Hi, we want a robotic lawn mower under our own brand for people with small family gardens, up to 600 m². They're put off by burying a boundary wire or putting up an aerial, so it has to find its own way, also under trees and at dusk. A contract manufacturer will build 100,000 a year, so assembly can't depend on skilled fitting. Our dealers will change blades and batteries with ordinary hand tools. Aim for a factory cost of €300 so that we can sell at €749.

It should get round the whole 600 m² within a day, charging included. Our garden range runs on 18 V and this should too: an hour of mowing per charge at 45 W on average. Owners must be able to set the cut anywhere from 25 to 50 mm. It has to manage 40% slopes and drive through a 700 mm gap between beds. Keep it under 12 kg and inside 720 x 480 x 320 mm for the carton. One person should be able to carry it with one hand, so allow 100 N there. People will hose it down, so IPX6. It must pass IEC 60335-2-107, the robotic mower safety standard; children and pets will be around it.

The charging dock is already fixed and comes from another supplier. It gives 20 V through two sprung contacts, 3 mm high, which slide onto flat metal 160 mm above the ground, 100 mm either side of the middle. The mower drives in nose first. Everything else is yours to decide.

---

## What 600 m² and one hour ask for

At 0.4 m/s with a 200 mm cut, the mower covers 0.4 x 0.2 x 3,600 = 288 m²/h. With 15% overlap, 600 m² takes 2.5 h. Five 18650 cells of 3.5 Ah in series give 18 V x 3.5 Ah = 63 Wh. Cells of 2.5 Ah would hold 45 Wh only at a full 21 V, while the charger stops at 20.7 V, and would leave no reserve for an ageing pack. The lawn's 2.5 h x 45 W = 113 Wh come too close to two charges to count on a single recharge, so I allow for two of up to 2.3 h each at 1.5 A, about 7 h in all.

Of the 45 W, the drives need about 6 W on the flat, the sensing and computing 9 W and the rest of the electronics about 2 W. That leaves some 28 W for cutting.

The worst drive case is a 40% slope at 10 kg: 36 N of weight plus about 9 N of rolling resistance in grass.

## Layout: weight at the back, eyes at the front

| Choice | Taken | Weighed against it | Why that loses |
|---|---|---|---|
| Finding its way | 3D lidar on the nose, 360° x 59° | Satellite receiver; camera | The receiver needs open sky and usually a base aerial; the camera fails at dusk |
| Drive | Two rear wheels, two casters | Four driven wheels | Two more gearmotors add 1.4 kg, which leaves 0.6 kg under the limit, and take a large bite of the €300 |
| Cutter | One 200 mm circle | 300 mm | Cutting power grows from 28 to 42 W, and the average to 59 W |
| Battery | Five cells | Ten cells | A second hour that nobody asked for, at twice the cell cost |
| Cutter guide | Ball bushing | Plain bush | Jams, see below |

The wheels steer by their difference in speed. Battery and drives sit at the rear to load them; I estimate 68% of the weight there, still to be weighed.

## Climbing, and holding on the way down

Each wheel needs 45 N x 0.1015 m / 2 = 2.3 N m. A 52 mm brushless planetary gearmotor gives 45 mN m x 120 x 0.65 = 3.5 N m, and 7 N m at peak.

Two 6001 bearings stand 19 mm apart, with the wheel's middle 25 mm outside the outer one. With the whole 77 N rear load of an uphill run on one wheel, the outer bearing sees 77 x (1 + 25/19) = 178 N, against a static rating above 2 kN.

The 12 mm shaft has flats. Driving the plastic wheel by those flats would press it with about 37 MPa at peak torque, taking even pressure over half of each flat. A sintered steel hub with a 20 mm hexagon brings that down to about 8 MPa.

Downhill is the harder case. Weight moves to the casters, and braking on 40% then needs a grip of about 0.8 with the centre of mass 130 mm up. Hence the 10 mm lugs; wet grass must be tried.

## A cutter that rises over humps

A 50 W motor turns the disc directly at 2,800 rpm, which is 0.17 N m. Each of the three pivoting blades weighs 2.4 g and pulls on its screw with 0.0024 x 0.0826 x 293² = 17 N. A blade that hits a stone swings away.

The motor's carrier slides on an upright 10 mm rod. The dial turns a cam that rises 25 mm in 180°, with six clicks 5 mm apart, for cuts from 25 to 50 mm. A range of 20 to 60 mm would leave the blade shield's rim only 15 mm above the ground at the lowest cut, and lift it 10 mm further at the highest. Lifting an estimated 9 N takes 9 N x 8 mm per radian = 0.07 N m, before friction and the detent.

The carrier only rests on the cam's lifter, so it can float up 20 mm from the highest setting, and further from lower ones. Sloping tines on the blade shield push it up. They reach 193 mm ahead of the rod. A plain bush 55 mm long would jam there once friction passed 55 / (2 x 193) = 0.14, so a 55 mm ball bushing does the guiding. A fork on a second rod only stops the carrier from turning.

## Keeping the hose out

All electronics except the lidar and the two potted lift sensors sit in a tub and lid. Between them lies a silicone seal 4 mm high, squeezed to 3, under 18 screws. The fewer moving parts pass through the wall, the better:

- Bumper and stop key carry magnets, which Hall sensors read through the plastic.
- The casters drop 6 mm when the nose is lifted, and sensors outside the housing see it.
- Bellows close the cutter's opening, lip seals the axles and the spindle, an O-ring the dial's shaft.
- Charging contacts, lift sensors, lidar and rain electrodes plug into six sealed sockets in the lid.

## Stopping

At full speed the mower carries 0.5 x 10 x 0.4² = 0.8 J. The bumper's two springs take 0.46 J over 10 mm, so they alone don't stop it. Near anything the lidar sees, the controller therefore slows it to 0.2 m/s: 0.5 x 10 x 0.2² = 0.2 J, under half of what the springs take. The braked wheels must still take the motors' spin and, downhill, the push of the weight; that stop is to be tested on a 40% slope. Whatever the lidar misses is met at full speed, and there the braked wheels must take the rest of the 0.8 J as well; that stop is to be tested too. The stop key's channels cut the motor bridges in hardware, which shorts the windings.

Someone who lifts the mower by its rear handle leaves the casters loaded, so the lift sensors see nothing. The inertial unit on the main board must notice the tilt and stop the blades; whether it does so soon enough is to be tested before release.

## Pieces and how they are made

At 100,000 a year, moulds and press tools pay for themselves, so shape is nearly free and fitting work is what costs.

| Pieces | Material | Process | What it asks of the shape |
|---|---|---|---|
| Shell, canopy, console, trim | ASA | Injection moulding | Draft; 2 to 3.5 mm walls |
| Tub, lid | PC-ABS | Injection moulding | Ribs and bosses thinner than the walls; slides for the drives' bores |
| Skirt, blade shield | PP | Injection moulding | Openings that part without slides |
| Wheel, handle | PP-GF30 | Injection moulding | Open ribbed backs |
| Tread | TPE | Moulded over the wheel | A ridge to key it |
| Disc, carrier, axle housing | PA6-GF30 | Injection moulding; bearing seats then bored | Stock in the seats |
| Cam, dial, caster bushes | Acetal | Injection moulding | Parting lines off the sliding faces |
| Lidar bracket, heat spreader | Aluminium 5052-H32 | Stamping | One thickness, plain bends |
| Caster stem | Stainless steel 304 | Bending | Equal bend radii |
| Wheel shaft, spacers | Stainless steel 303 | Turning | Bar and tube sizes |
| Cutter hub | Aluminium 6061-T6 | Turning, broaching | A through hole |
| Blades | Stainless steel 420 | Stamping, hardening, grinding | Flat strip |

Motors, lidar, computing module, battery, bearings, shaft seals and sockets are bought.

## Leads

Battery and drive leads stay short at the rear. The cutter's leads have a free loop for its 45 mm of travel. On the main board, plugs with different pin layouts differ in series or number of ways, so they can't be swapped. Plugs with the same layout, such as the three motors' power plugs, are alike, as are five of the six plugs on the lid, so each of those leads carries a sleeve printed with its socket's name.

## Building and opening it

1. Cam and rods go into the tub, then the cutter from above, then the drives from the sides.
2. Boards and leads follow, then seal and lid.
3. Casters, battery, lidar, handle, nose, canopy, tail, dial and console go on outside.
4. The shell is held by six screws from below; then come bumper, blade shield, disc, wheels and control cover.

Blades unscrew from underneath with a 3 mm hex key. For the battery, the control cover lifts off; console, canopy and hatch then take ten screws, and the shell stays on.

## Check against the brief

| Target | Verdict |
|---|---|
| 600 m² in a day | Met on paper: about 7 h, and about 14 h if it had to creep at 0.2 m/s throughout, with 5 h of mowing and four recharges of 2.3 h |
| 18 V, 1 h at 45 W | Met on paper: the hour takes 45 of 63 Wh, or 71%; the rest covers the charger's stop at 20.7 V and an ageing pack |
| Cut 25 to 50 mm | Met in 5 mm steps |
| 40% slope | Torque met, 2.3 of 3.5 N m; grip to be tested, downhill first |
| 700 mm gap | Met: 419 mm wide. It can't turn round inside, as the nose reaches about 460 mm ahead of the axle |
| 720 x 480 x 320 mm | Met: 643 x 419 x 279 mm |
| Under 12 kg | Met: 10 kg |
| Carrying, 100 N | To be tested; by calculation about 80 N on each front handle screw |
| Dock | Position met: contact faces at 160 mm, from 85 to 120 mm off the middle. The gap above them is only 4 to 5 mm for a 3 mm contact, so docking on uneven ground is to be tested |
| Trees and dusk | To be tested |
| IPX6 | To be tested |
| IEC 60335-2-107 | Missed: fingers or toes could get under the blade shield's rim, and a small child's fingers between its tines, see below; the rest is to be tested |
| €300 | Not costed; two driven wheels, five cells and bent-rod casters serve it. Quotes for the bought and made parts, moulds and assembly must be added up before release |
| No skilled fitting | Not shown: leads are laid by hand, and like plugs are told apart only by their sleeves. A trial build with untrained fitters has to show it |

Weak spot to be mended: the blade shield's rim hangs only 2.3 mm below the blade screws, because a deeper rim would drag in the grass.

A child's fingers or toes could get under the rim to the blades. Rim and tines must hang deeper, until the safety standard's probes no longer touch the blades; the drag that this adds has to be measured. A small child's finger also passes between the tines, whose gaps are 13 - 1.8 = 11 mm wide. They must stand closer, and it has to be tested whether the grass still comes in. At a 25 mm cut the rim is only 20 mm above the ground, so it also has to be worked out whether that leaves depth enough.

The model that follows doesn't have the deeper rim, nor the deeper and closer tines. I won't release it for moulds before they are settled.

design.py (build123d, millimetres) builds the pieces and their assembly, and ends with product, the parts list, where each made piece names the folder of its shop programs. Its other words: bodies: what moves as one, the first standing still; joins: how the copies of a body hold; joints: a tree, each at 0 in the pose drawn; after: joints that move first; holds_by: the pair that keeps a setting, or hand, or load; loose: taken away before the rest moves; lifted: off the floor for this move; stops: copies that meet at the end of a range; couples: gears, screws, belts and cables; followers: pushed along until they touch; rolls: how it runs on the floor; springs: their two ends; cables: drawn only; order: each copy with the way it comes from, and how far; show: about six seconds of the product at work; along: threaded on before the wire is fixed; slings: cloth or cord fast to two bodies; yearly: how many are made in a year; spec: the ratings, loads, sizes and flows of such a product; turn: leaves its place by turning; drives: what moves each axis; unit: two parts of one bought reducer or screw. Part 1 of 4:

FILE: design.py
"""Robotic lawn mower for 600 m2. The origin lies on the ground under the rear axle, the nose points to -x."""
import functools
import math

from build123d import *


WALL, TRIM_WALL, SEAM, PRESS = 3.5, 2.5, 0.4, 0.08
BLEND, TRIM_BLEND, RIB_BLEND, SMALL_BLEND = WALL / 2, TRIM_WALL / 2, 0.8, 0.5  # the radii of the mouldings' inside corners
SHUT_OFF, GATE_ROOM = 3.5, 0.3  # the lean of edges along which a mould's halves meet, and what a gate's face stands back for its stub
SUB, CUT = Mode.SUBTRACT, Mode.INTERSECT

# Outlines are corners (x, y, radius); half outlines run along the side y >= 0; side profiles are (x, z, radius).

# ---- Wheels
AXLE_Z, WHEEL_Y, WHEEL_W = 101.5, 188, 40
RIM_R, RIM_OUT_R, TREAD_R = 85.7, 88.2, 91.2
LUGS, LUG_ROOT, LUG_TIP, LUG_PHASE = 20, 8.6, 3.4, 8
RIBS, RIB_TIP_R, RIB_OFFSET, RIB_ANGLE = 7, 80, 4.5, 75.5
CAP_R, CAP_WALL, CAP_BUTTON_R, CAP_RING_R = 85.3, 2, 12.5, 18
CAP_CELL, CELL_LAND, CELL_DEPTH = 4.8, 0.8, 0.3
LATCH_R, LATCH_W, LATCH_SLOT, BARB, LATCH_ROOT_Z = 84.7, 5, 3.2, 0.8, 13
WHEEL_WEB_Z, WHEEL_HUB_Z, WHEEL_BLEND = 0.5, (-10, 4), 1
SHAFT_D, SHAFT_FLATS = 12, 9
DRIVE_HEX, DRIVE_FLANGE, DRIVE_PLAY, WHEEL_WASHER = 20, (27, 2), 0.06, (8.4, 24, 2)

# ---- Shell: x, crown height, fall of the deck at y = 160, half width at the sill, lean and belly of the flank, shoulder round
SHELL_ROWS = [
    (-462, 163, 17, 156, 0.16, 2, 11), (-436, 176, 20, 160, 0.16, 2, 11), (-405, 189, 22, 165, 0.16, 2, 12),
    (-352, 208, 23, 172, 0.15, 3, 14), (-290, 225, 20, 179, 0.12, 5, 17), (-214, 240, 17, 184, 0.08, 7, 23),
    (-135, 251, 15, 187, 0.04, 9, 30), (-60, 258, 15, 186, 0.03, 5, 33), (20, 262, 17, 186, 0.03, 5, 33),
    (100, 262, 23, 181, 0.04, 12, 33), (140, 256, 26, 165, 0.06, 14, 33), (186, 246, 28, 136, 0.06, 14, 33)]
SILL_Z, DECK_Y, ARCH_R, ARCH_LIP = 100, 160, 113, 2
FENDER, FENDER_X, FENDER_RUN, FENDER_SWEEP = 19, -156, 44, 48
NOSE_LIP = [(-447, 0, 900), (-437, 113, 55), (-360, 200, 0), (200, 230, 0)]
TAIL_BEVEL, BEVEL_Z, BEVEL_RUN = [(-480, 250, 0), (92, 250, 0), (226, 116, 110), (239, 0, 500)], (160, 272), 112
SHELL_EDGE = [(-520, 169, 0), (-425, 164, 100), (-388, 160, 38), (-343, SILL_Z, 9), (131, SILL_Z, 8), (143, 216, 32), (176, 237, 0), (260, 237, 0)]
TOP_OPENING = [(-301, 0, 600), (-295, 90, 26), (-232, 117, 160), (-130, 119, 400), (20, 108, 300), (83, 89, 5), (92, 0, 300)]
COLLAR_EDGE = [(-320, 211, 0), (-135, 235, 0), (20, 243, 0), (60, 239, 0), (74, 239, 0), (78, 275, 0), (-320, 275, 0)]
SCOOP = [(-141, 120, 3), (-126, 120, 3), (-119, 156, 120), (-100, 188, 80), (-63, 211, 9), (-80, 240, 12), (-113, 218, 60), (-136, 170, 200)]
SCOOP_MESH = [(-138, 123, 1.5), (-129, 123, 1.5), (-122.5, 157, 120), (-103.5, 191, 80), (-78, 213, 7), (-84, 234, 6), (-109, 216, 60), (-133, 169, 200)]
SCOOP_CELL, SCOOP_Y, BEZEL_LAND = 4.4, 148, 0.6
VENT_LIP, LIDAR_DISH = (7, 0.8), (6, 1)  # width and depth

# ---- Canopy and cover: x, crown height, crease y and z, foot y and z
CANOPY_ROWS = [
    (-290, 227, 75, 222, 104, 217), (-266, 233, 76, 228, 106, 223), (-202, 246, 76, 241, 116, 233), (-135, 257.5, 80, 253, 118, 243.5),
    (-74, 264, 80, 259.5, 116, 249), (-13, 265, 78, 260, 111, 252), (43, 257, 74, 253, 104, 249), (102, 240, 70, 237, 98, 234)]
BORDER_ROWS = [(-310, 222, 70, 218.5, 120, 211), (-125, 247, 70, 243.5, 120, 236)]
COVER_X = -136
COVER_PLAN = [(-278, 0, 600), (-274, 80, 14), (-228, 113, 110), (COVER_X, 118, 2)]
CANOPY_PLAN = [(COVER_X + 0.6, 118.6, 2), (20, 107.6, 300), (96, 84, 5)]
CANOPY_FOOT_Z = 215
GRIP_PLAN, GRIP_DEPTH = [(-150, 76, 0), (-121, 70, 6)], 9
FIN_X, FIN_Z, FIN_W = (-195, -185, -152), 255.5, 13
VENT_RIB_Y, VENT_RIB_Z, VENT_RIB_X = 21, 253.5, 48
BORDER_PITCH = 4.5
STOP_X, STOP_L, STOP_W, STOP_TOP, STOP_RIM_Z = -33, 46, 74, 279, 268
STOP_TRAVEL = 3

# ---- Nose, skirt and tail
NOSE_FOOT = [(-411, 0, 900), (-403, 120, 55), (-338, 170, 0), (-320, 172, 0)]
NOSE_BROW = [(-444, 0, 800), (-434, 111, 52), (-386, 151, 0), (-320, 158, 0)]
NOSE_BROW_Z, NOSE_SLOT_W, NOSE_SLOT_Z = 155, 96, 159.5
CONTACT_Z, CONTACT_T = 158.5, 1.5
TERMINAL_T, TERMINAL_L, TERMINAL_STUD, SPRING_WASHER = 0.8, 12.5, (-404, 96), (3.1, 6.2, 0.8)
SKIRT_Z, SKIRT_END = (55, 67, 99), -114
SKIRT_EDGE = [(-463, 0, 900), (-452, 148, 85), (-352, 190, 170), (-295, 196, 300), (-170, 202, 300), (SKIRT_END, 206, 2)]
SKIRT_TOP = [(-413, 0, 900), (-405, 124, 55), (-346, 166, 8), (-337, 175, 9), (-170, 186, 150), (SKIRT_END - 1.2, 203, 2)]
SKIRT_RIB_Y, SKIRT_HEEL = 26, 6
TAIL_Z, TAIL_X = (66, 163, 229), 111
TAIL_FOOT = [(95, 203, 0), (131, 188, 30), (164, 136, 70), (177, 0, 600)]
TAIL_WAIST = [(95, 191, 0), (131, 174, 30), (161, 133, 70), (174, 0, 600)]
TAIL_TOP = [(95, 155, 0), (120, 143, 30), (138, 108, 60), (148, 0, 600)]
HANDLE_PORT, HANDLE_FRAME, HANDLE_BLEND = [(104, 60, 0), (86, 114, 9)], 4, 9
BADGE_W, BADGE_Z, BADGE_DEPTH = 208, (176, 198), 0.4
HANDLE_Z = (66, 89)
HANDLE_PLAN = [(70, 84, 6), (171, 84, 14), (183, 0, 300)]

# ---- Lidar
LIDAR_X, LIDAR_Z, LIDAR_TILT = -351, 208.5, 19
DOME_R, DOME_H, DOME_FOOT, DOME_BADGE_R = 26.5, 22.5, 4, 10.5
LIDAR_BASE, LIDAR_DEPTH, LIDAR_HOLES = 56, 30, 44

# ---- Casters
ROLLER_X, CASTER_Y, ROLLER_R, ROLLER_W, ROLLER_CAP_R = -312, 118, 41, 30, 15
TRAIL, STEM_D, STEM_BEND, STEM_SIDE, STEM_KNEE_Z, STEM_TOP, CASTER_DROP = 22, 8, 12, 24, 88, 152, 6
THRUST_RING, STEM_THREAD = (8.2, 12.4, 1.5), 11
BUSH_SEAT, BUSH_RIBS, BUSH_L, BUSH_FLANGE, BUSH_PLAY = 11, 11.2, 7, (15, 1), 0.3
ROLLER_SEAT = (22.12, 21.8)  # for a 608 bearing: the bore, and over its crush ribs
CASTER_X = ROLLER_X - TRAIL

# ---- Cutter
SPINDLE_X, CUT_Z, CUT_D, CUT_RANGE, FLOAT = -150, 50, 200, 25, 20  # drawn at the highest cut
DISC_R, PIVOT_R, BLADES, HUB_D = 88, 74, 3, 36
BLADE_L, BLADE_W, BLADE_T, BLADE_HOLE, BLADE_BEVEL = 35, 18, 0.6, 6.2, 15
BLADE_SOCKET, BLADE_WASHER_T = (3, 2.2), 0.8
SHIELD_R, SHIELD_Z = 109, (45, 82)  # the rim hangs 4.8 under the blades and 2.3 under their screws
INLET_W, INLET_Z, VISOR_R, TINES, TINE_PITCH = 176, 65, 138, 13, 13
CARRIER_R, CARRIER_TOP, CUFF_R, BELLOWS_R = 28, 169, 34, (31.5, 46)
FOOT_R, FOOT_T, FLOOR_RING_Z, FLOOR_RING_SCREW = 39, 1.5, (111.5, 114.5), 38.5
ROD_D, ROD_OFFSET, ROD_Z, ROD_SEATS = 8, 55, (104.5, 199.5), (6, 14)
ROD_SLOT = 1.2  # the main rod locates the lid; the other rod's seat there is a slot, which takes up 0.6 of pitch either way
MAIN_ROD_D, MAIN_ROD_TOP, BALL_BUSH, FORK = 10, 249.5, (19, 55), (10, 8.3)  # the sleeve takes a ball bushing LM10LUU
HUB_Z, DISC_SCREW_R, CUTTER_SCREW_R, CUTTER_SHAFT_D = (65, 75.5), 12.5, 19, 8
HUB_SPIGOT, SQUARE, SQUARE_R, SQUARE_PLAY, CUTTER_SHAFT_END = 2.5, 5, 1, 0.04, 54
DIAL_SHAFT_Z, DIAL_FLATS, CLIP_Z, DIAL_Z = (104.5, 217), (116.5, 204.5), 193.1, (207, 224)
CAM_FLAT, KNOB_FLAT, CAM_LUG = (2.3, -2.7), (2.8, -3.2), 8  # two unequal flats at each end of the dial's shaft, so that each fits one way
DIAL_X, DIAL_R, DIAL_TURN, CLICKS, DETENT_R = -238, 24, 180, 6, 19
CLIP_GROOVE, DIAL_THREAD = (6, 0.8), 8
CAM_R, CAM_BASE_Z, CAM_HIGH_Z, LIFTER_SEAT_Z, LIFTER_HEEL, BALL_Z = 21.5, 108.5, 143, 150, 8, 205.4

# ---- Chassis
TUB_PLAN = [(-392, 97, 24), (-300, 97, 40), (-268, 122, 40), (118, 122, 24)]
FLOOR_Z, WELL_Z, SHELF_Z, WELL_X = 102.5, 60, 89, (-38, 58)
DECK_Z, JOINT_Z, LID_Z, LID_NOSE_Z = 145, 148, 203, 159
LID_SCREWS = [(-404, 45), (-368, 109), (-302, 111), (-232, 134), (-160, 134), (-70, 134), (50, 134), (124, 118), (130, 40)]
SHELL_SCREWS = [(-264, 139, 192), (-110, 141, 217), (88, 141, 220)]
BEARING_SEATS, AXLE_SEAT_D, SPACER, SPACER_PLAY, WHEEL_SEAT = (6, 25), 28 - PRESS, (16, 11), 0.1, 44
END_FLOAT = 0.4  # the housing's shoulders stand so much closer than the spacer is long, so that the wheel's nut never loads the balls
WHEEL_SHAFT_Z, COLLAR_Z, THREAD_Z, SPACER_RECESS = (-12, 70.5), (3, 6), 57.5, (13.6, 1.4)
PAD_Y, AXLE_BOLTS, GEARBOX_D, GEARBOX_BOLTS, DRIVE_RATIO = 134, 27, 52, 44, 120
BUMP, BUMPER_GUIDES, BUMPER_SPRING_Y, BUMPER_SPRING_X = 10, [(-378, 50), (-196, 158)], 13, (-392, -362)
BUMP_SIDE, BUMP_VEE, BUMP_SWING, BUMPER_WASHER, SPRING_SEAT = 5, 4, 1.2, (4.3, 30, 1), (6, 11.4)
BUMP_MAGNET, BUMP_SENSOR_X = (-352, 52), -344
NOSE_SCREWS, NOSE_STAYS = [(-377, 80)], [(-404, 20)]
HANDLE_SCREWS = [(80, 72), (103, 72)]
TAIL_SCREWS, TAIL_STAYS, STAY_Z = [(105, 96)], [(130, 76)], 165
CANOPY_SCREWS, CANOPY_TONGUES = [(-144, 100)], [(105, 58)]
CONSOLE_SCREWS = [(-256, 58), (-214, 70)]
COVER_MAGNETS = [(-238, 92), (-160, 100)]
CONSOLE_Z, KEY_DECK_Z, KEY_X, KEY_Y, KEY_TOWER_Z = 205, 227, -170, (-45, -15, 15, 45), 224
STOP_TOWER_Z, STOP_SPRING_Y = 246, 24
BATTERY, BATTERY_X, BATTERY_Z, BAY = (72, 96, 26), 48, 175, (75, 116)
GASKET_T, HATCH_Z, BATTERY_PAD, PAD_SQUEEZED = 4, LID_Z + 2.5, (50, 10, 3), 2
HATCH_SCREWS = [(BATTERY_X - 28, 69), (BATTERY_X + 28, 69)]
BOARD_X, BOARD, BOARD_Z, BOARD_T, BOARD_CORNER, BOARD_HOLE = 10, (180, 190), 133, 1.6, 3, 3.2
BOARD_HOLES = [(x, y) for x in (-82, 82) for y in (-88, -30, 30, 88) if (x, abs(y)) != (82, 88)] + [(66, -88), (66, 88)]
KEY_BOARD_Z, GUIDE_D, GUIDE_Z = 210.5, 7.4, 95.9
HALL_BOARD, HALL_HOLE, HALL_X = (20, 34), 12.5, -4
BUMP_BOARD_Z, STOP_BOARD_Z, LIFT_SENSOR_Z, LIFT_SENSOR = 112, 239, 163, (34, 14, 2, 7)
BRACKET_T, BRACKET_W, BRACKET_SLOPE, BRACKET_X, BRACKET_SCREWS = 2, 64, 62, (-388, -297), [(-381, 22), (-304, 22)]
# The sealed sockets in the lid: x, y and the way that the plug's lead leaves
LID_SOCKETS = {"left blade": (-368, -66, -60), "right blade": (-368, 66, 60), "left caster": (-312, -76, -70), "right caster": (-312, 76, 70), "rain": (-6, 86, 0)}
LIDAR_SOCKET, SOCKET_BARREL, SOCKET_TAIL, PLUG_OUTLET = (-340, 44, 0), (8, 10), 8, (15, 16.5)
JST = {"VH": (3.96, 8.5, 16.5), "XH": (2.5, 5.8, 9.8), "PH": (2, 4.5, 8)}  # pitch, depth and plugged height
PLUGS = {"Power socket": ("VH", 3), "Battery socket": ("VH", 4), "Charge socket": ("VH", 2), "Lift socket": ("XH", 4), "Keys socket": ("XH", 5),
         "Computer socket": ("PH", 6), "Five-way socket": ("PH", 5), "Four-way socket": ("PH", 4), "Rain socket": ("PH", 2)}
# The main board's sockets: the kind, x and y from the board's middle, and the angle of the row of pins
BOARD_SOCKETS = {
    "battery": ("Battery socket", 36, 51, 0), "charge": ("Charge socket", -52, 0, 90),
    "left drive": ("Power socket", 66, -42, 180), "right drive": ("Power socket", 66, 42, 0), "cutter": ("Power socket", -34, 54, -90),
    "left drive halls": ("Five-way socket", 68, -18, 0), "right drive halls": ("Five-way socket", 68, 18, 0), "cutter halls": ("Five-way socket", -40, 76, 0),
    "left bumper": ("Four-way socket", -70, -52, 0), "right bumper": ("Four-way socket", -70, 52, 0), "stop": ("Four-way socket", -43, 26, 0),
    "left caster": ("Lift socket", -70, -76, 0), "right caster": ("Lift socket", -70, 76, 0),
    "keys": ("Keys socket", -36, -50, 0), "computer": ("Computer socket", -60, 88, 0), "rain": ("Rain socket", -16, 86, 0)}
LEAD_D = 3.2
COMB_X, LEAD_Z, LEAD_WAYS = (-235, -125), 138, {"bumper": (52, 2.4), "computer": (88, 4), "phases": (100, 4), "halls": (108, 3)}
LID_RIB_X, LID_LEAD_Z, LID_LEAD_Y = (-235, -190, -125, -60), 195, {"blade": 64, "caster": 76, "keys": 86}
CUTTER_LEAD_Z, CUTTER_LEADS = 175.5, [(4, 4), (-4, 3)]
VENT, RAIN_PINS, RAIN_Z, RAIN_CUP = (-20, -82), [(70, 4)], 245.5, (10, 17)
ELECTRODE = [(0, 1.4), (2.1, 1.4), (2.6, 0.9), (2.6, 0), (1.5, 0), (1.5, -15.6), (1.2, -16), (0, -16)]
KEY_BOARD, KEY_HOLES, KEY_PLUG_Y = (26, 140), (-60, -30, 0, 30, 60), KEY_Y[0]
COMPUTER_X, COMPUTER_Z, SPREADER, SPREADER_HOLES, COMPUTER_HOLES = -304, 116, (64, 132, 16, 2), [(-24, 54), (24, 54)], [(-22, 36), (22, 36)]

# Thread-forming screws: shank, pilot hole, clearance hole, boss
SMALL, MEDIUM, LARGE = (2.9, 2.3, 3.3, 6.2), (3.5, 2.8, 4, 7.2), (4.2, 3.3, 4.8, 8.4)


# ---------------------------------------------------------------- drawing aids
def tan(degrees):
    return math.tan(math.radians(degrees))


def polar(r, degrees):
    return r * math.cos(math.radians(degrees)), r * math.sin(math.radians(degrees))


def pairs(points):
    """Each point on the left and on the right side."""
    return [(p[0], side * p[1], *p[2:]) for p in points for side in (-1, 1)]


def both(half):
    """The whole outline from its half."""
    return half + [(x, -y, r) for x, y, r in reversed(half) if y]


def oblong(x, y, length, width, r=0):
    return [(x + i * length / 2, y + j * width / 2, r) for i, j in ((-1, -1), (1, -1), (1, 1), (-1, 1))]


def outline(corners, z=0, grow=0):
    """A closed wire of lines and arcs at height z, offset outward by grow."""
    points = [Vector(x, y, z) for x, y, _ in corners]
    hand = math.copysign(1, sum(a.cross(b).Z for a, b in zip(points, points[1:] + points[:1])))
    arcs = []
    for k, (p, (_, _, r)) in enumerate(zip(points, corners)):
        come, go = p - points[k - 1], points[(k + 1) % len(points)] - p
        a, b = come.normalized(), go.normalized()
        turn = math.atan2(a.cross(b).Z, a.dot(b))
        out = Vector(a.Y + b.Y, -a.X - b.X).normalized() * hand
        p, convex, lead = p + out * (grow / math.cos(turn / 2)), math.copysign(1, turn * hand), math.tan(abs(turn) / 2)
        r = max(min(r, 0.49 * min(come.length, go.length) / lead) + grow * convex, 0.3) if r else 0
        arcs.append((p - a * (r * lead), p - out * (convex * r * (1 / math.cos(turn / 2) - 1)), p + b * (r * lead)) if r else (p,))
    edges = []
    for here, following in zip(arcs, arcs[1:] + arcs[:1]):
        if len(here) > 1:
            edges.append(Edge.make_three_point_arc(*here))
        edges.append(Edge.make_line(here[-1], following[0]))
    return Wire(edges)


def stack(*levels):
    """A solid ruled through outlines, each given as (corners, z, grow)."""
    return Solid.make_loft([outline(*level) for level in levels], ruled=True)


def prism(corners, root, tip, draft=1, grow=0):
    """An outline drawn from height root to height tip, narrowing by its draft."""
    if not draft:
        return Solid.extrude(Face(outline(corners, root, grow)), (0, 0, tip - root))
    return stack((corners, root, grow), (corners, tip, grow - abs(tip - root) * tan(draft)))


def across(profile, grow=0, half_width=300):
    """A side profile drawn right across the machine."""
    return Plane.XZ * prism(profile, -half_width, half_width, 0, grow)


def turned(profile):
    """A solid of revolution about z from (r, z) or (r, z, radius) corners."""
    return Solid.revolve(Plane.XZ * Face(outline([(*p, 0)[:3] for p in profile])), 360, Axis.Z)


def pin(x, y, z0, z1, d):
    return Solid.make_cylinder(d / 2, abs(z1 - z0), Plane((x, y, min(z0, z1))))


def post(x, y, root, tip, d, draft=0.8):
    """A round post of diameter d at its tip, thicker at its root by the draft."""
    height = abs(tip - root)
    return Solid.make_cone(d / 2 + height * tan(draft), d / 2, height, Plane((x, y, root), z_dir=(0, 0, tip - root)))


def rib(a, b, root, tip, thickness=1.8):
    """An upright rib from point a to point b, of that thickness at its tip."""
    a, b = Vector(*a), Vector(*b)
    side = Vector(a.Y - b.Y, b.X - a.X).normalized() * (thickness / 2)
    corners = [(p.X, p.Y, 0) for p in (a - side, b - side, b + side, a + side)]
    return prism(corners, root, tip, 0.6, abs(tip - root) * tan(0.6))


def pilot(x, y, mouth, way, screw, depth):
    """The cored hole of a thread-forming screw, with its lead-in."""
    r = screw[1] / 2
    return Pos(x, y, mouth) * turned([(0, -way), (r + 0.4, -way), (r + 0.4, 0), (r, way * 0.6), (r, way * depth), (0, way * depth)])


def tapped_hole(d, core, depth):
    """A blind thread going down from z = 0, drilled 2 deeper."""
    return turned([(0, 0), (d / 2, 0), (d / 2, -depth), (core / 2, -depth), (core / 2, -depth - 1.3), (0, -depth - 2)])


def crush_rib(r, root, tip):
    """A round rib along a press seat, with its lead-in; it gives, and so takes up the mouldings' scatter."""
    way = math.copysign(1, tip - root)
    return turned([(0, root), (r, root), (r, tip - way), (r - 0.3, tip), (0, tip)])


def boss(x, y, root, tip, screw):
    return post(x, y, root, tip, screw[3])


def comb(x, y0, y1, root, level, slots):
    """A rib across y with a slot for each lead, given as (y, diameter); the leads lie at that level."""
    return rib((x, y0), (x, y1), root, level + 3).cut(*(prism(oblong(x, y, 8, d), level - d / 2, level + 4, -1) for y, d in slots))


def creases(solid, inside=False):
    """The sharp edges of a solid: its outside corners, or its inside ones."""
    sides = {}
    for face in solid.faces():
        for edge in face.edges():
            sides.setdefault(edge, []).append((face.normal_at(edge @ 0.5), edge % 0.5))
    return [edge for edge, met in sides.items() if len(met) == 2 and met[0][0].cross(met[1][0]).dot(met[0][1]) * (-1 if inside else 1) > 0.5]


def roots(solid, *levels):
    """The inside corners in which walls, ribs and bosses stand on these levels."""
    return [edge for edge in creases(solid, inside=True) if any(all(abs((edge @ t).Z - z) < 0.01 for t in (0, 0.5, 1)) for z in levels)]


def smooth(rows, x):
    """The row at x, on a smooth curve through the given rows."""
    k = max(0, min(len(rows) - 2, sum(row[0] <= x for row in rows) - 1))
    step = rows[k + 1][0] - rows[k][0]
    t = (x - rows[k][0]) / step

    def slope(i, column):
        near = [j for j in (i - 1, i) if 0 <= j < len(rows) - 1]
        weights = [1 / (rows[j + 1][0] - rows[j][0]) for j in near]
        return sum(w * w * (rows[j + 1][column] - rows[j][column]) for j, w in zip(near, weights)) / sum(weights)

    return [(1 + 2 * t) * (1 - t) ** 2 * rows[k][c] + t * t * (3 - 2 * t) * rows[k + 1][c]
            + step * t * (1 - t) * ((1 - t) * slope(k, c) - t * slope(k + 1, c)) for c in range(1, len(rows[0]))]


def honeycomb(pitch, x0, x1, y0, y1):
    """The centres of a field of hexagonal cells."""
    rise = pitch * math.sqrt(3) / 2
    return [(x0 + pitch * (i + j % 2 / 2), y0 + rise * j) for j in range(int((y1 - y0) / rise) + 1) for i in range(int((x1 - x0) / pitch) + 1)]


def hexagon(x, y, flats):
    return [(x + dx, y + dy, 0) for dx, dy in (polar(flats / math.sqrt(3), 30 + 60 * k) for k in range(6))]


def within(corners, x, y):
    sides = zip(corners, corners[1:] + corners[:1])
    return sum((a[1] > y) != (b[1] > y) and x < a[0] + (y - a[1]) * (b[0] - a[0]) / (b[1] - a[1]) for a, b in sides) % 2 == 1


# ---------------------------------------------------------------- the skin
def skin(x, u):
    """A point of the shell's face: u runs 0 to 1 over the deck, to 2 round the shoulder, to 3 down the flank."""
    crown, fall, half, lean, belly, round_ = smooth(SHELL_ROWS, x)

    def deck(y):
        return crown - fall * (y / DECK_Y) ** 2

    def flank(z):
        up = z - SILL_Z
        t = min(max((x - FENDER_X - FENDER_SWEEP * (max(up, 0) / 120) ** 2.4) / FENDER_RUN, 0), 1)
        return half - lean * up - belly * (max(up, 0) / 100) ** 2 + FENDER * t * t * (3 - 2 * t)

    y = DECK_Y
    for _ in range(6):
        y = flank(deck(y) - round_ / 2)
    y0, z1 = y - 1.6 * round_, deck(y) - round_
    if u <= 1:
        return Vector(x, y0 * u, deck(y0 * u))
    if u >= 2:
        z = z1 + (SILL_Z - 12 - z1) * (u - 2)
        return Vector(x, flank(z), z)
    a, d, t = Vector(x, y0, deck(y0)), Vector(x, flank(z1), z1), u - 1
    b = a + Vector(0, 1, deck(y0 + 0.5) - deck(y0 - 0.5)).normalized() * (0.9 * round_)
    c = d + Vector(0, flank(z1 + 0.5) - flank(z1 - 0.5), 1).normalized() * (0.5 * round_)
    return a * (1 - t) ** 3 + b * (3 * t * (1 - t) ** 2) + c * (3 * t * t * (1 - t)) + d * t ** 3


@functools.cache
def skin_inward(x, u):
    """The point, and the step in its own section that goes 1 under the face."""
    p = skin(x, u)
    n = (skin(x + 0.5, u) - skin(x - 0.5, u)).cross(skin(x, u + 0.002) - skin(x, u - 0.002)).normalized()
    return p, Vector(0, -n.Y, -n.Z) / (n.Y ** 2 + n.Z ** 2)


def flank_y(x, z, depth):
    """How far out the face lies at x, z, that deep under the skin."""
    def spot(u):
        p, inward = skin_inward(x, u)
        return p + inward * depth

    (u0, p0), (u1, p1) = ((u, spot(u)) for u in (2, 2.2))
    while abs(p1.Z - z) > 0.02:
        u0, p0, u1 = u1, p1, max(u1 + (z - p1.Z) * (u1 - u0) / (p1.Z - p0.Z), 0.8)
        p1 = spot(u1)
    return p1.Y


@functools.cache
def hull(depth=0):
    """The sculpted body of the shell, that deep under its face."""
    sections, count = [], 54
    steps = [0, 0.28, 0.54, 0.76, 0.91, 1, 1.25, 1.5, 1.75, 2, 2.12, 2.28, 2.5, 2.75, 3]
    knots = [0, 35, 68, 96, 115, 127, 138, 149, 160, 171, 184, 200, 222, 247, 272]
    for k in range(count + 1):
        x = SHELL_ROWS[0][0] + k * (SHELL_ROWS[-1][0] - SHELL_ROWS[0][0]) / count
        right = [p + inward * depth for p, inward in (skin_inward(x, u) for u in steps)]
        right[-1].Z = SILL_Z - 12 - depth
        points = [Vector(x, -p.Y, p.Z) for p in right[:0:-1]] + right
        arch = Edge.make_spline(points, parameters=[-t for t in knots[:0:-1]] + knots)
        sections.append(Wire([arch, Edge.make_line(points[-1], points[0])]))
    return Solid.make_loft(sections)


@functools.cache
def shell_body(depth=0):
    """The hull, rounded off at the nose and bevelled at the tail."""
    tail, forward = both(TAIL_BEVEL), both([(x - BEVEL_RUN, y, r) for x, y, r in TAIL_BEVEL])
    with BuildPart() as body:
        add(hull(depth))
        add(stack((tail, 60, -1.4 * depth), (tail, BEVEL_Z[0], -1.4 * depth), (forward, BEVEL_Z[1], -1.4 * depth)), mode=CUT)
        add(prism(both(NOSE_LIP), 70, 280, 2, 3.3 - depth), mode=CUT)
    return body.solid()


def under_edge():
    """All that lies below the shell's lower edge, with the wheel arches, whose feet run out straight."""
    x, rise = polar(ARCH_R, SHUT_OFF)
    arc = [(-x, 300, AXLE_Z + rise), (0, 300, AXLE_Z + ARCH_R), (x, 300, AXLE_Z + rise)]
    feet = [(side * (x + (AXLE_Z + rise) * tan(SHUT_OFF)), 300, 0) for side in (1, -1)]
    arch = Wire([Edge.make_three_point_arc(*arc), *Wire.make_polygon([arc[2], *feet, arc[0]], close=False).edges()])
    return across([(-520, 0, 0), *SHELL_EDGE, (260, 0, 0)]).fuse(Solid.extrude(Face(arch), (0, -600, 0)))


def crowned(rows, drop=0):
    """A body with a crowned top between two creases and a facet on each side."""
    sections, count = [], 14 if len(rows) > 2 else 1
    for k in range(count + 1):
        x = rows[0][0] + k * (rows[-1][0] - rows[0][0]) / count
        crown, y1, z1, y2, z2 = smooth(rows, x)
        edge_z = z1 + (z2 - z1) * (130 - y1) / (y2 - y1) - drop
        corners = [(x, y1, z1 - drop), (x, 130, edge_z), (x, 130, 180 - drop), (x, -130, 180 - drop), (x, -130, edge_z), (x, -y1, z1 - drop)]
        top = Edge.make_bezier(corners[-1], (x, 0, 2 * crown - z1 - drop), corners[0])
        sections.append(Wire([top, *(Edge.make_line(a, b) for a, b in zip(corners, corners[1:]))]))
    return Solid.make_loft(sections)


def crowned_z(rows, x, y):
    crown, y1, z1, y2, z2 = smooth(rows, x)
    return crown - (crown - z1) * (y / y1) ** 2 if abs(y) < y1 else z1 + (z2 - z1) * (abs(y) - y1) / (y2 - y1)


def eased(rows, drop):
    """The room under a crowned body, with the two creases smoothed out."""
    sections, count = [], 14 if len(rows) > 2 else 1
    for k in range(count + 1):
        x = rows[0][0] + k * (rows[-1][0] - rows[0][0]) / count
        points = [(x, y, crowned_z(rows, x, y) - drop) for y in range(-130, 131, 13)]
        box = Wire.make_polygon([points[-1], (x, 130, 180 - drop), (x, -130, 180 - drop), points[0]], close=False)
        sections.append(Wire([Edge.make_spline(points, parameters=range(len(points))), *box.edges()]))
    return Solid.make_loft(sections)


def scoop_window(side, grow=0):
    """The window of a side scoop, with straight sides."""
    return Plane.XZ * prism(SCOOP, -side * 240, -side * 135, 0, grow)


# ---------------------------------------------------------------- shell and trim
def top_opening(grow=0):
    return prism(both(TOP_OPENING), 280, 200, 1, grow + 0.9)


def lidar_opening():
    return post(LIDAR_X - 0.5, 0, 240, 190, 2 * DOME_R + 0.8, 1)


def lidar_dish():
    """The hood falls gently toward the dome."""
    width, depth = LIDAR_DISH
    return lidar_place() * turned([(0, -1.5 * depth), (DOME_R - width / 2, -1.5 * depth), (DOME_R + 2 * width, depth), (DOME_R + 2 * width, 5), (0, 5)])


def vent_lip():
    """The step along the vent's rear edge."""
    width, depth = VENT_LIP
    (x0, y, _), (x1, _, r) = TOP_OPENING[-2:]
    return prism(both([(x0 - 6, y - 1, 0), (x0 + width, y - 1, 3), (x1 + width, 0, r)]), 280, 235, 3, 1.2).cut(hull(depth))


def make_shell():
    bosses = [post(x, y, 275, z, LARGE[3]) for x, y, z in pairs(SHELL_SCREWS)]
    with BuildPart() as inside:
        add(prism(both(TOP_OPENING), 280, 200, 1, 3.1))
        add(across(COLLAR_EDGE), mode=CUT)
        add(bosses)
    with BuildPart() as room:
        add(shell_body(WALL))
        add(inside.part, mode=SUB)
    with BuildPart() as shell:
        add(shell_body())
        add([hull(-ARCH_LIP) & (Plane.XZ * pin(0, AXLE_Z, side * 170, side * 230, 2 * ARCH_R + 7)) for side in (-1, 1)])
        add(room.part, mode=SUB)
        add(under_edge(), mode=SUB)
        add([top_opening(), lidar_opening(), *(scoop_window(side).cut(*bosses) for side in (-1, 1))], mode=SUB)
        add([lidar_dish(), vent_lip()], mode=SUB)
        add([pilot(x, y, z, 1, LARGE, skin_height(x, y) - z - 3.2) for x, y, z in pairs(SHELL_SCREWS)], mode=SUB)
    return shell.part


def skin_height(x, y):
    return min((skin(x, k / 100) for k in range(200)), key=lambda p: abs(p.Y - abs(y))).Z


@functools.cache
def make_left_insert():
    """The honeycomb panel, bonded behind the scoop's window."""
    face = WALL + 0.15
    with BuildPart() as insert:
        add(Plane.XZ * prism(SCOOP, 240, SCOOP_Y, 0, 4))
        add(hull(face), mode=CUT)
        add(hull(face + 2), mode=SUB)
        cells = []
        for x, z in honeycomb(SCOOP_CELL, -141, -70, 124, 238):
            if within(SCOOP_MESH, x, z):
                corners = [Vector(u, -flank_y(u, w, face + 0.5), w) for u, w, _ in hexagon(x, z, SCOOP_CELL - 0.9)[::2]]
                floor = Plane(sum(corners, Vector()) / 3, z_dir=(corners[1] - corners[0]).cross(corners[2] - corners[0]))
                rim = [floor.intersect(Axis((u, 0, w), (0, 1, 0))) for u, w, _ in hexagon(x, z, SCOOP_CELL - 0.9)]
                cells.append(Solid.extrude(Face(Wire.make_polygon(rim)), (0, -4, 0)))
        add(cells, mode=SUB)
    return insert.part


def make_right_insert():
    return mirror(make_left_insert(), Plane.XZ)


def bezel_loop(corners, grow, depth, back=0):
    """A closed curve round the scoop, that deep under the skin."""
    spots = [edge.position_at(t) for edge in outline(corners, 0, grow).order_edges() if edge.geom_type == GeomType.CIRCLE for t in (0.02, 0.26, 0.5, 0.74, 0.98)]
    points = [Vector(p.X, back - flank_y(p.X, p.Y, depth), p.Y) for p in spots]
    sides = [(points[k + 4], points[(k + 5) % len(points)]) for k in range(0, len(points), 5)]
    middles = [(a + b) / 2 for a, b in sides]
    return [edge for k, ((a, b), m) in enumerate(zip(sides, middles))
            for edge in (Edge.make_spline(points[5 * k:5 * k + 5], parameters=range(5)), Edge.make_spline([a, Vector(m.X, back - flank_y(m.X, m.Z, depth), m.Z), b], parameters=range(3)))]


@functools.cache
def make_left_bezel():
    """The glossy frame: proud of the shell at its rim, falling toward the honeycomb. The rim's crest and its hidden back edge end in lands."""
    rim = [(x, z + GATE_ROOM * (z == SCOOP[0][1]), r) for x, z, r in SCOOP]
    loops = [bezel_loop(rim, -0.55, -0.5), bezel_loop(rim, -0.55 - BEZEL_LAND, -0.5), bezel_loop(SCOOP_MESH, 0.4, 2), bezel_loop(SCOOP_MESH, 0.15, WALL + 1),
             bezel_loop(rim, -0.25 - 2 * BEZEL_LAND, WALL + BEZEL_LAND), bezel_loop(rim, -0.25, WALL - BEZEL_LAND)]
    with BuildPart() as bezel:
        add(Solid(Shell([Face.make_surface_from_curves(a, b) for one, other in zip(loops, loops[1:] + loops[:1]) for a, b in zip(one, other)])).fix())
        add(hull(WALL + 0.05), mode=SUB)
    return bezel.part


def make_right_bezel():
    return mirror(make_left_bezel(), Plane.XZ)


def stop_outline():
    return oblong(STOP_X, 0, STOP_L, STOP_W, 8)


def finger_grip(depth):
    """The hollow in the canopy's front edge that lets a finger under the cover."""
    (x0, _, _), (x1, _, _) = GRIP_PLAN
    top = crowned_z(CANOPY_ROWS, x1, 0) + 0.4
    rows = [(x, z, 80, z - 4.5, 118, z - 14) for x in (x0 - 5, x1 + 8) for z in [top + (x - x1) * (GRIP_DEPTH + 2) / (x1 - COVER_X)]]
    return prism(both(GRIP_PLAN), 280, 225, 2, 1 + depth).cut(crowned(rows, 1.25 * depth))


def rain_cup(depth=0):
    """The hollow in which a few drops bridge the two electrodes."""
    return prism(oblong(RAIN_PINS[0][0], 0, *RAIN_CUP, 4), RAIN_Z - depth, 260, -8, depth)


def canopy_room(depth=TRIM_WALL):
    with BuildPart() as room:
        add(eased(CANOPY_ROWS, 1.04 * depth))
        add(prism(both([(x, y, max(r, depth + 2)) for x, y, r in CANOPY_PLAN]), CANOPY_FOOT_Z - 1, 280, 1, 0.3 - depth), mode=CUT)
        fillet([edge for edge in creases(room.part) if (edge @ 0.5).Z > CANOPY_FOOT_Z], TRIM_BLEND)
        add([finger_grip(depth), rain_cup(depth)], mode=SUB)
        fillet(max((edge for edge in creases(room.part) if (edge @ 0.5).Z > CANOPY_FOOT_Z), key=lambda edge: edge.length), TRIM_BLEND)  # under the finger grip
    return room.solid()


def make_canopy():
    with BuildPart() as canopy:
        add(crowned(CANOPY_ROWS))
        add(prism(both(CANOPY_PLAN), CANOPY_FOOT_Z, 280, 1, 0.3), mode=CUT)
        add(finger_grip(0), mode=SUB)
        add([prism(oblong((VENT_RIB_X + 94) / 2, y, 94 - VENT_RIB_X, 4.4, 0), 238, VENT_RIB_Z, 2) for y in (-VENT_RIB_Y, VENT_RIB_Y)])
        add(prism(oblong(93.2, 0, 2.6, 160, 0), 232, 249.5, 1))  # the vent's back wall
        add(canopy_room(), mode=SUB)
        add(prism(stop_outline(), STOP_RIM_Z - 8.5, STOP_RIM_Z, 3, 3.9))
        fillet([edge for edge in creases(canopy.part, inside=True) if within(oblong(STOP_X, 0, 70, 90), (edge @ 0.5).X, (edge @ 0.5).Y)], RIB_BLEND)
        add(prism(stop_outline(), 250, 280, 0.6, 0.7), mode=SUB)
        add(rain_cup(), mode=SUB)
        add([post(x, y, RAIN_Z - 1, RAIN_Z - 10, 6.4) for x, y in pairs(RAIN_PINS)])
        add([pin(x, y, RAIN_Z - 11, RAIN_Z + 1, 2.9) for x, y in pairs(RAIN_PINS)], mode=SUB)
        add([prism(oblong(x, y, 19, 13, 3), CANOPY_FOOT_Z, CANOPY_FOOT_Z + WALL, 2) for x, y in pairs(CANOPY_SCREWS)])
        add([prism(oblong(x - 3, y, 15, 13, 2), CANOPY_FOOT_Z, CANOPY_FOOT_Z + WALL, 2) for x, y in pairs(CANOPY_TONGUES)])  # it tilts out from under the tail
        add([pin(x, y, 210, 225, MEDIUM[2]) for x, y in pairs(CANOPY_SCREWS)], mode=SUB)
    return canopy.part


def key_pegs():
    return [(STOP_X, y) for y in (-STOP_SPRING_Y, STOP_SPRING_Y)]


def spring_peg(x, y, root, tip):
    """The spring's end coil is pushed onto its root, so that key and springs stay on the lid when the canopy comes off."""
    wire, outside = KEY_SPRING[:2]
    way, r = math.copysign(1, tip - root), outside / 2 - wire + PRESS / 2
    return Pos(x, y, root) * turned([(0, -way), (r, -way), (r, way * 1.5), (r - 0.5, way * 2.5), (r - 0.6, tip - root), (0, tip - root)])


def make_stop_key():
    foot = STOP_RIM_Z - 12
    with BuildPart() as room:
        add(stack((stop_outline(), foot - 1, -1.8), (stop_outline(), STOP_TOP - 6.2, -2.2), (stop_outline(), STOP_TOP - 3.2, -6.5)))
        fillet([edge for edge in creases(room.part) if (edge @ 0.5).Z > foot], TRIM_BLEND)
    with BuildPart() as key:
        add(stack((stop_outline(), foot, 0.25), (stop_outline(), STOP_TOP - 5.5, -0.15), (stop_outline(), STOP_TOP - 3.5, -1.2),
                  (stop_outline(), STOP_TOP - 2.1, -3.2), (stop_outline(), STOP_TOP - 1, -7)))
        add(stack((oblong(STOP_X, 0, STOP_L - 14, STOP_W - 14, 1), STOP_TOP - 1), (oblong(STOP_X, 0, STOP_L - 34, STOP_W - 36, 1), STOP_TOP)))
        add(prism(stop_outline(), foot + 1, STOP_RIM_Z - 8.5, 2, 2.6))  # the flange that keeps it in
        fillet(creases(key.part, inside=True), SMALL_BLEND)
        add(room.part, mode=SUB)
        add([spring_peg(x, y, STOP_TOP - 3.2, STOP_TOP - 13) for x, y in key_pegs()])  # spring seats
        add([post(x, y, STOP_TOP - 14, STOP_TOP - 3.2, 5.2) for x, y in key_pegs()], mode=SUB)
        add(post(STOP_X, 0, STOP_TOP - 2.5, STOP_TOWER_Z + STOP_TRAVEL, 11))  # magnet stem
        add([post(STOP_X, 0, STOP_TOWER_Z, STOP_TOP - 3.2, 6.6, 0.6), pin(STOP_X, 0, STOP_TOWER_Z, STOP_TOWER_Z + STOP_TRAVEL + 3.2, 8.1)], mode=SUB)
    return key.part


def magnet_z(x, y):
    """The level at which the cover's magnet meets the console's."""
    return round(crowned_z(BORDER_ROWS, x, y) - 2)

def make_cover():
    x0, x1, x2 = FIN_X
    with BuildPart() as room:
        add(eased(CANOPY_ROWS, TRIM_WALL))
        add(prism(both([(x, y, max(r, TRIM_WALL + 1.5)) for x, y, r in COVER_PLAN]), 205, 280, 1, -1.8), mode=CUT)
        fillet([edge for edge in creases(room.part) if (edge @ 0.5).Z > 206], TRIM_BLEND)
    with BuildPart() as cover:
        add(crowned(CANOPY_ROWS))
        add(prism(both(COVER_PLAN), 210, 280, 1, 0.2), mode=CUT)
        add(crowned(BORDER_ROWS, -0.3), mode=SUB)
        add(room.part, mode=SUB)
        foot = [(x0, -1.2), (x1 + 1, -FIN_W / 2), (x2, -1.2), (x2, 1.2), (x1 + 1, FIN_W / 2), (x0, 1.2)]
        ridge = [(x1, -1), (x1 + 1.5, -1.2), (x2 - 1, -0.8), (x2 - 1, 0.8), (x1 + 1.5, 1.2), (x1, 1)]
        slope = (crowned_z(CANOPY_ROWS, x2, 0) - crowned_z(CANOPY_ROWS, x0, 0)) / (x2 - x0)
        base = [(x, y, crowned_z(CANOPY_ROWS, x0, 0) - 0.5 + slope * (x - x0)) for x, y in foot]
        crest = [(x, y, FIN_Z) for x, y in ridge]
        add(Solid.make_loft([Wire.make_polygon(base), Wire.make_polygon(crest)], ruled=True))
        hollow = [Wire.make_polygon([(x1 + (x - x1) * 0.7, y * 0.75, z - drop) for x, y, z in loop]) for loop, drop in ((base, 5), (crest, 2.6))]
        add(Solid.make_loft(hollow, ruled=True), mode=SUB)
        add([post(x, y, 270, magnet_z(x, y), 11.4) & crowned(CANOPY_ROWS, 1) for x, y in pairs(COVER_MAGNETS)])
        add([pin(x, y, 210, magnet_z(x, y) + 3.2, 8.1) for x, y in pairs(COVER_MAGNETS)], mode=SUB)
        add([post(x, y, magnet_z(x, y), 270, 5.6) & crowned(CANOPY_ROWS, TRIM_WALL) for x, y in pairs(COVER_MAGNETS)], mode=SUB)
    return cover.part


def console_tray(grow=0):
    """The dial's well and the key deck behind it."""
    well = both([(-270, 66, 14), (-228, 80, 40), (-200, 80, 6)])
    deck = both([(-215, 79, 4), (-143, 84, 8)])
    hollows = prism(well, 260, CONSOLE_Z + TRIM_WALL - grow, 2, grow + 1.2), prism(deck, 260, KEY_DECK_Z - grow, 2, grow)
    well, deck = (hollow.fillet(TRIM_BLEND + grow, hollow.edges().group_by(Axis.Z)[0]) for hollow in hollows)
    return well.fuse(deck)


def console_plan():
    return both([*TOP_OPENING[:3], (COVER_X - 0.3, 118.9, 2)])


def make_console():
    with BuildPart() as room:
        add(eased(BORDER_ROWS, TRIM_WALL))
        add(console_tray(TRIM_WALL), mode=SUB)
        fillet([edge for edge in creases(room.part) if within(console_plan(), (edge @ 0.5).X, (edge @ 0.5).Y)], TRIM_BLEND)
        add([post(x, y, 260, magnet_z(x, y) - 5.2, 16.4) for x, y in pairs(COVER_MAGNETS)], mode=SUB)
    with BuildPart() as console:
        add(crowned(BORDER_ROWS))
        add(prism(console_plan(), 260, 200, 1, -0.3), mode=CUT)
        add(room.part, mode=SUB)
        grooves = []
        for y in (k * BORDER_PITCH for k in range(-24, 25)):
            ends = (-305, -268 + 1.6 * max(abs(y) - 76, 0))
            profile = [(x, crowned_z(BORDER_ROWS, x, y) + lift, 0) for x, lift in zip(ends + ends[::-1], (-0.6, -0.6, 2, 2))]
            grooves.append(Plane.XZ * prism(profile, y - 0.75, y + 0.75, 0))
        add(grooves, mode=SUB)
        add(console_tray(), mode=SUB)
        add([post(x, y, 260, magnet_z(x, y), 12) for x, y in pairs(COVER_MAGNETS)], mode=SUB)
        add([pin(x, y, magnet_z(x, y) - 3.2, 250, 8.1) for x, y in pairs(COVER_MAGNETS)], mode=SUB)
        add([pin(KEY_X, y, KEY_DECK_Z - 4, 240, 14.6) for y in KEY_Y], mode=SUB)
        add([pin(x, y, 200, 212, MEDIUM[2]) for x, y in pairs(CONSOLE_SCREWS)], mode=SUB)
        add(pin(DIAL_X, 0, 200, 212, 2 * DIAL_R + 2), mode=SUB)  # also the well's drain
        ticks = [polar(DIAL_R + 5, 180 + k * DIAL_TURN / (CLICKS - 1) + 36) + (216 + k * DIAL_TURN / (CLICKS - 1),) for k in range(CLICKS)]
        add([Pos(DIAL_X + x, y, CONSOLE_Z + TRIM_WALL) * Rot(0, 0, a) * prism(oblong(0, 0, 4, 1.2), -0.4, 1, 0) for x, y, a in ticks], mode=SUB)
    return console.part


def contact_screws():
    return [(-424, 91), (-416, 109)]


def nose_body(depth=0):
    return stack((both(NOSE_FOOT), SILL_Z + depth * 0.9, -depth * 0.6), (both(NOSE_BROW), NOSE_BROW_Z + depth * 0.3, -depth), (both(NOSE_BROW), 172 + depth, 0.3 - depth))


def lead_ins():
    """The noses that lead the dock's contacts onto the blades."""
    return [prism(oblong(-440.5, y, 9, 17, 2), CONTACT_Z + 3.2, CONTACT_Z - 1.2, 3) for y in (-75, 75)]


def nose_notches():
    """The slot under the lip and the two gaps for the blades."""
    gaps = [prism([(-460, s * 84.7, 0), (-460, s * 150, 0), (-411.2, s * 150, 0), (-411.2, s * 84.7, 0)], CONTACT_Z, 175, -SHUT_OFF) for s in (-1, 1)]
    return [*gaps, prism(oblong(-445, 0, 30, NOSE_SLOT_W), NOSE_SLOT_Z, 175, -SHUT_OFF)]


def make_nose_panel():
    with BuildPart() as room:
        add(stack((both(NOSE_FOOT), FLOOR_Z, -1.6), (both(NOSE_BROW), NOSE_BROW_Z + 0.6, -TRIM_WALL), (both(NOSE_BROW), 175, 0.4 - TRIM_WALL)))
        fillet([edge for edge in room.edges().group_by(Axis.Z)[0] if edge.center().X < -343], 2 * TRIM_BLEND)
    with BuildPart() as panel:
        add(nose_body())
        add(room.part, mode=SUB)
        add(across([(-520, 0, 0), *SHELL_EDGE[:4], (-343, 0, 0)], -SEAM), mode=CUT)
        add(prism(both([(-396, 70, 4), (-370, 70, 4), (-370, 91, 4), (-392, 100, 10), (-385, 122, 20), (-330, 158, 0), (-300, 158, 0)]), 90, 103, 0), mode=SUB)
        add([pin(x, y, 90, 104, MEDIUM[2]) for x, y in pairs(NOSE_SCREWS)], mode=SUB)
        for x, y in pairs(NOSE_STAYS):  # they carry the dock's push to the tub's deck
            add([boss(x, y, FLOOR_Z - 1, DECK_Z - WALL, MEDIUM), rib((x, y), (x - 40, y), FLOOR_Z - 1, DECK_Z - 6, 1.4) & nose_body(1)])
            add([pilot(x, y, DECK_Z - WALL, -1, MEDIUM, 11), post(x, y, SILL_Z - 1, DECK_Z - WALL - 13, 3.4)], mode=SUB)
        add(lead_ins())
        add(nose_notches(), mode=SUB)
        add([post(x, y, CONTACT_Z - 32, CONTACT_Z, SMALL[3]) & nose_body(1) for x, y in pairs(contact_screws())])
        add([pilot(x, y, CONTACT_Z, -1, SMALL, 9) for x, y in pairs(contact_screws())], mode=SUB)
    return panel.part


def contact_outline():
    return [(-418, 85, 2), (-445, 85, 3), (-440, 120, 14), (-415.5, 134, 2), (-409, 108, 3), (-399, 101, 3), (-399, 91, 3)]


def make_charging_blade():
    with BuildPart() as blade:
        with BuildSketch():
            add(Face(outline(contact_outline())))
            with Locations(*contact_screws(), TERMINAL_STUD):
                Circle(SMALL[2] / 2, mode=SUB)
        extrude(amount=CONTACT_T, dir=(0, 0, 1))
    return blade.part


def skirt_body(inward=0, down=0):
    low, edge, top = SKIRT_Z
    return stack((both(SKIRT_EDGE), low - down, 0.1 - inward), (both(SKIRT_EDGE), edge - down, -0.2 - inward), (both(SKIRT_TOP), top - 1.55 * down, -inward))


def skirt_opening():
    (_, _), (x, y) = BUMPER_GUIDES
    half = [(-340, 62, 6), (-393, 68, 8), (-390, 118, 30), (-330, 161, 60), (x - 80, 162, 100), (x - 22, y - 21, 30), (x + 14, y - 21, 15), (x + 50, 176, 50), (-90, 184, 0)]
    return prism(both(half), SKIRT_Z[2] + 5, 40, -SHUT_OFF, -0.4)


def seat_cheeks():
    """The y of the cheeks that hold each spring's end."""
    return [side * BUMPER_SPRING_Y + cheek * SPRING_SEAT[1] / 2 for side in (-1, 1) for cheek in (-1, 1)]


def spring_trough(grow=0):
    x0, x1 = BUMPER_SPRING_X
    width = 2 * (seat_cheeks()[-1] + BUMP_SIDE + 1.5)
    return prism(oblong((x0 + x1) / 2 + 3, 0, x1 - x0 + 6, width, 1), SKIRT_Z[2] + (0 if grow else 2), 91 - grow, 1, grow + 0.15)


def guide_window(x, y):
    """A vee at each end centres the post: the springs seat it in one, a full knock in the other. A knock from the side cams the skirt backward, so the sensors read it too."""
    flank = [(x - BUMP_VEE, BUMP_SIDE), (x - BUMP + BUMP_VEE, BUMP_SIDE)]
    play = [(u, y + v, 0.01) for u, v in [(x, 0), *flank, (x - BUMP, 0), *((u, -v) for u, v in flank[::-1])]]
    return prism(play, 90, 104, 0, GUIDE_D / 2 + 0.04)


def skirt_heel():
    """The lower rear corners are taken off."""
    low = SKIRT_Z[0]
    return across([(SKIRT_END - SKIRT_HEEL - 1, low - 1, 0), (SKIRT_END + 3, low - 1, 0), (SKIRT_END + 3, low + SKIRT_HEEL + 3, 0)])


def make_skirt():
    top = SKIRT_Z[2]
    with BuildPart() as skirt:
        add(skirt_body())
        for y in (-SKIRT_RIB_Y, SKIRT_RIB_Y):
            root = Wire.make_polygon([(-411, y - 2.6, top - 1), (-411, y + 2.6, top - 1), (-441, y + 1, top - 20), (-441, y - 1, top - 20)])
            ridge = Wire.make_polygon([(-413, y - 0.8, top + 0.4), (-413, y + 0.8, top + 0.4), (-439, y + 0.4, top - 16.6), (-439, y - 0.4, top - 16.6)])
            add(Solid.make_loft([root, ridge], ruled=True))
        add(skirt_body(2.6, 1.8), mode=SUB)
        add(skirt_opening(), mode=SUB)
        add(skirt_heel(), mode=SUB)
        add(spring_trough(2.4))
        add(spring_trough(), mode=SUB)
        add([rib((BUMPER_SPRING_X[0] - 1, y), (BUMPER_SPRING_X[0] + SPRING_SEAT[0], y), 90, top - 0.5) for y in seat_cheeks()])
        add([guide_window(x, y) for x, y in pairs(BUMPER_GUIDES)], mode=SUB)
        add([shape for x, y in pairs([BUMP_MAGNET]) for shape in (post(x, y, top - 1, top - 5.8, 18.8), boss(x, y, top - 4, top - 12.5, SMALL))])
        add([post(x, y, top + 1, top - 3.2, 14.3) for x, y in pairs([BUMP_MAGNET])], mode=SUB)
        add([pilot(x, y, top - 3.2, -1, SMALL, 7.5) for x, y in pairs([BUMP_MAGNET])], mode=SUB)
    return skirt.part


def tail_body(depth=0):
    low, waist, top = TAIL_Z
    return stack((both(TAIL_FOOT), low - depth, -depth), (both(TAIL_WAIST), waist - 0.2 * depth, -depth), (both(TAIL_TOP), top - depth, -0.7 * depth))


def handle_port(grow=0, x0=130, x1=200):
    (y0, z0, _), (y1, z1, r) = HANDLE_PORT
    return Plane.YZ * prism([(-y0, z0, 0), (y0, z0, 0), (y1, z1, r), (-y1, z1, r)], x0, x1, 0, grow)


def tail_edge_x(z):
    return TAIL_X + (z - TAIL_Z[0]) * tan(SHUT_OFF)


def tail_front():
    """All that lies ahead of the rear panel's edge."""
    return across([(0, 40, 0), (tail_edge_x(40), 40, 0), (tail_edge_x(260), 260, 0), (0, 260, 0)])


def flared(x, y, length, width, r, foot, top):
    """An oblong that opens upward, most toward its sides."""
    return stack((oblong(x, y, length, width, r), foot), (oblong(x, y, length + 2 * (top - foot) * tan(0.6), width + 2 * (top - foot) * tan(SHUT_OFF), r), top))


def stay_pocket(x, y):
    """The way down through the rear panel's roof to a stay's screw."""
    return flared(x - 9, y, 27.8, 10.2, 2.4, STAY_Z + WALL, TAIL_Z[2] + 1)


def tail_ears():
    return [oblong(x + 6, y, 26, 14, 4) for x, y in pairs(TAIL_SCREWS + CANOPY_TONGUES)]


def port_blend():
    """The cove that leads from the tail's face out to the frame round the handle's port."""
    (y0, z0, _), (y1, z1, r) = HANDLE_PORT
    lean, face = math.degrees(math.atan2(y0 - y1, z1 - z0)), tail_body()
    centre = Vector(0, y1 - r * tan((90 - lean) / 2), z1 - r)

    def section(at, angle):
        def spot(out, proud):
            p = at + Vector(0, *polar(r + TRIM_WALL + out, angle))
            return face.find_intersection_points(Axis((200, p.Y, max(p.Z, TAIL_Z[0])), (-1, 0, 0)))[0][0].X + proud, p.Y, p.Z

        lip, root, toe = spot(-0.6, HANDLE_FRAME - 1), spot(-0.6, -1), spot(HANDLE_BLEND, -0.3)
        return Wire([Edge.make_three_point_arc(lip, spot(HANDLE_BLEND / 3, 0.9), toe), Edge.make_line(toe, root), Edge.make_line(root, lip)])

    flank = Solid.make_loft([section(centre + Vector(0, y0 - y1, z0 - z1) * t, lean) for t in (0.95, 0.5, 0)]).split(Plane.XY.offset(TAIL_Z[0]))
    corner = Solid.make_loft([section(centre, lean + (90 - lean) * k / 3) for k in range(4)])
    brow = Solid.make_loft([section(Vector(0, centre.Y * k / 3, centre.Z), 90) for k in range(3, -4, -1)])
    return [flank, corner, brow, *(mirror(side, Plane.XZ) for side in (corner, flank))]


def badge_field():
    """The sunken field of the name plate. Its upper edge stands upright, so that it draws."""
    (_, waist, top), (z0, z1) = TAIL_Z, BADGE_Z
    t = (z1 - waist) / (top - waist)
    upper_edge = both([tuple(a + (b - a) * t for a, b in zip(low, high)) for low, high in zip(TAIL_WAIST, TAIL_TOP)])
    field = Plane.YZ * prism(oblong(0, (z0 + z1) / 2 + 0.5, BADGE_W, z1 - z0 + 1, 3), 130, 200, 0)
    return field.cut(tail_body(BADGE_DEPTH)).cut(prism(upper_edge, z1 - 5, z1 + 5, 3, 0.25))


def make_rear_panel():
    low, _, top = TAIL_Z
    with BuildPart() as frame:
        add(handle_port(TRIM_WALL))
        add(prism(both(TAIL_FOOT), low, 130, 1.8, HANDLE_FRAME), mode=CUT)
    with BuildPart() as room:
        add(tail_body(TRIM_WALL))
        fillet([edge for edge in room.edges().group_by(Axis.Z)[-1] if edge.center().X > TAIL_TOP[0][0] + 5], TRIM_BLEND)
    with BuildPart() as panel:
        add(tail_body())
        add([frame.part, *port_blend()])
        add(badge_field(), mode=SUB)
        add(room.part, mode=SUB)
        add(handle_port(), mode=SUB)
        add(tail_front(), mode=SUB)
        add([prism(ear, top - TRIM_WALL, top, 2) for ear in tail_ears()])
        add([rib((x, y - 5), (x, y + 5), top - 1, CANOPY_FOOT_Z + WALL + 0.5) for x, y in pairs(CANOPY_TONGUES)])  # they hold the canopy's tongues down
        for x, y in pairs(TAIL_STAYS):  # they carry a knock on the tail to the lid's flange
            add([flared(x + 1, y, 12.4, 14.8, 1.4, STAY_Z, top - 1), rib((x + 6.5, y), (x + 45, y), top - 1, 125, 1.2) & tail_body(1)])
            add([stay_pocket(x, y), pin(x, y, STAY_Z - 1, STAY_Z + 5, MEDIUM[2])], mode=SUB)
        add([pin(x, y, top - 5, top + 1, MEDIUM[2]) for x, y in pairs(TAIL_SCREWS)], mode=SUB)
    return panel.part


def handle_body(depth=0):
    low, top = HANDLE_Z
    leaning = [HANDLE_PLAN[0], *((x - 9, y, r) for x, y, r in HANDLE_PLAN[1:])]
    with BuildPart() as body:
        add(stack((both(HANDLE_PLAN), low - depth, -depth), (both(HANDLE_PLAN), low + 4, -0.2 - depth), (both(leaning), top - depth, -0.8 - depth)))
        add(prism(both([(40, 59, 0), (151, 59, 14)]), top + 1, low - 6, 1.5, depth), mode=SUB)
    return body.solid()


def make_handle():
    low, top = HANDLE_Z
    with BuildPart() as room:
        add(handle_body(WALL))
        add([rib((145, y), (190, y), top, low + 3) for y in (-45, -15, 15, 45)] + [rib((x, -90), (x, 90), top, low + 3) for x in (118, 137)], mode=SUB)
        fillet(room.edges().group_by(Axis.Z)[-1], TRIM_BLEND)
    with BuildPart() as handle:
        add(handle_body())
        add(room.part, mode=SUB)
        add([pin(x, y, top - 5, top + 1, LARGE[2]) for x, y in pairs(HANDLE_SCREWS)], mode=SUB)
    return handle.part


# ---------------------------------------------------------------- wheels: the axis is z, the outer face +z
def double_flat(z0, z1, d, flats):
    return pin(0, 0, z0, z1, d) & prism(oblong(0, 0, 2 * d, flats), z0, z1, 0)


def latch_angles():
    return [(k + 0.5) * 360 / RIBS for k in range(RIBS)]


def wheel_rim():
    half = WHEEL_W / 2
    return [(RIM_OUT_R - 0.3, -half), (RIM_OUT_R, -1.5), (RIM_OUT_R + 1, -1), (RIM_OUT_R + 1, 1), (RIM_OUT_R, 1.5), (RIM_OUT_R - 0.3, half)]


def drive_hexagon():
    return [(x, y, 1.5) for x, y, _ in hexagon(0, 0, DRIVE_HEX)]
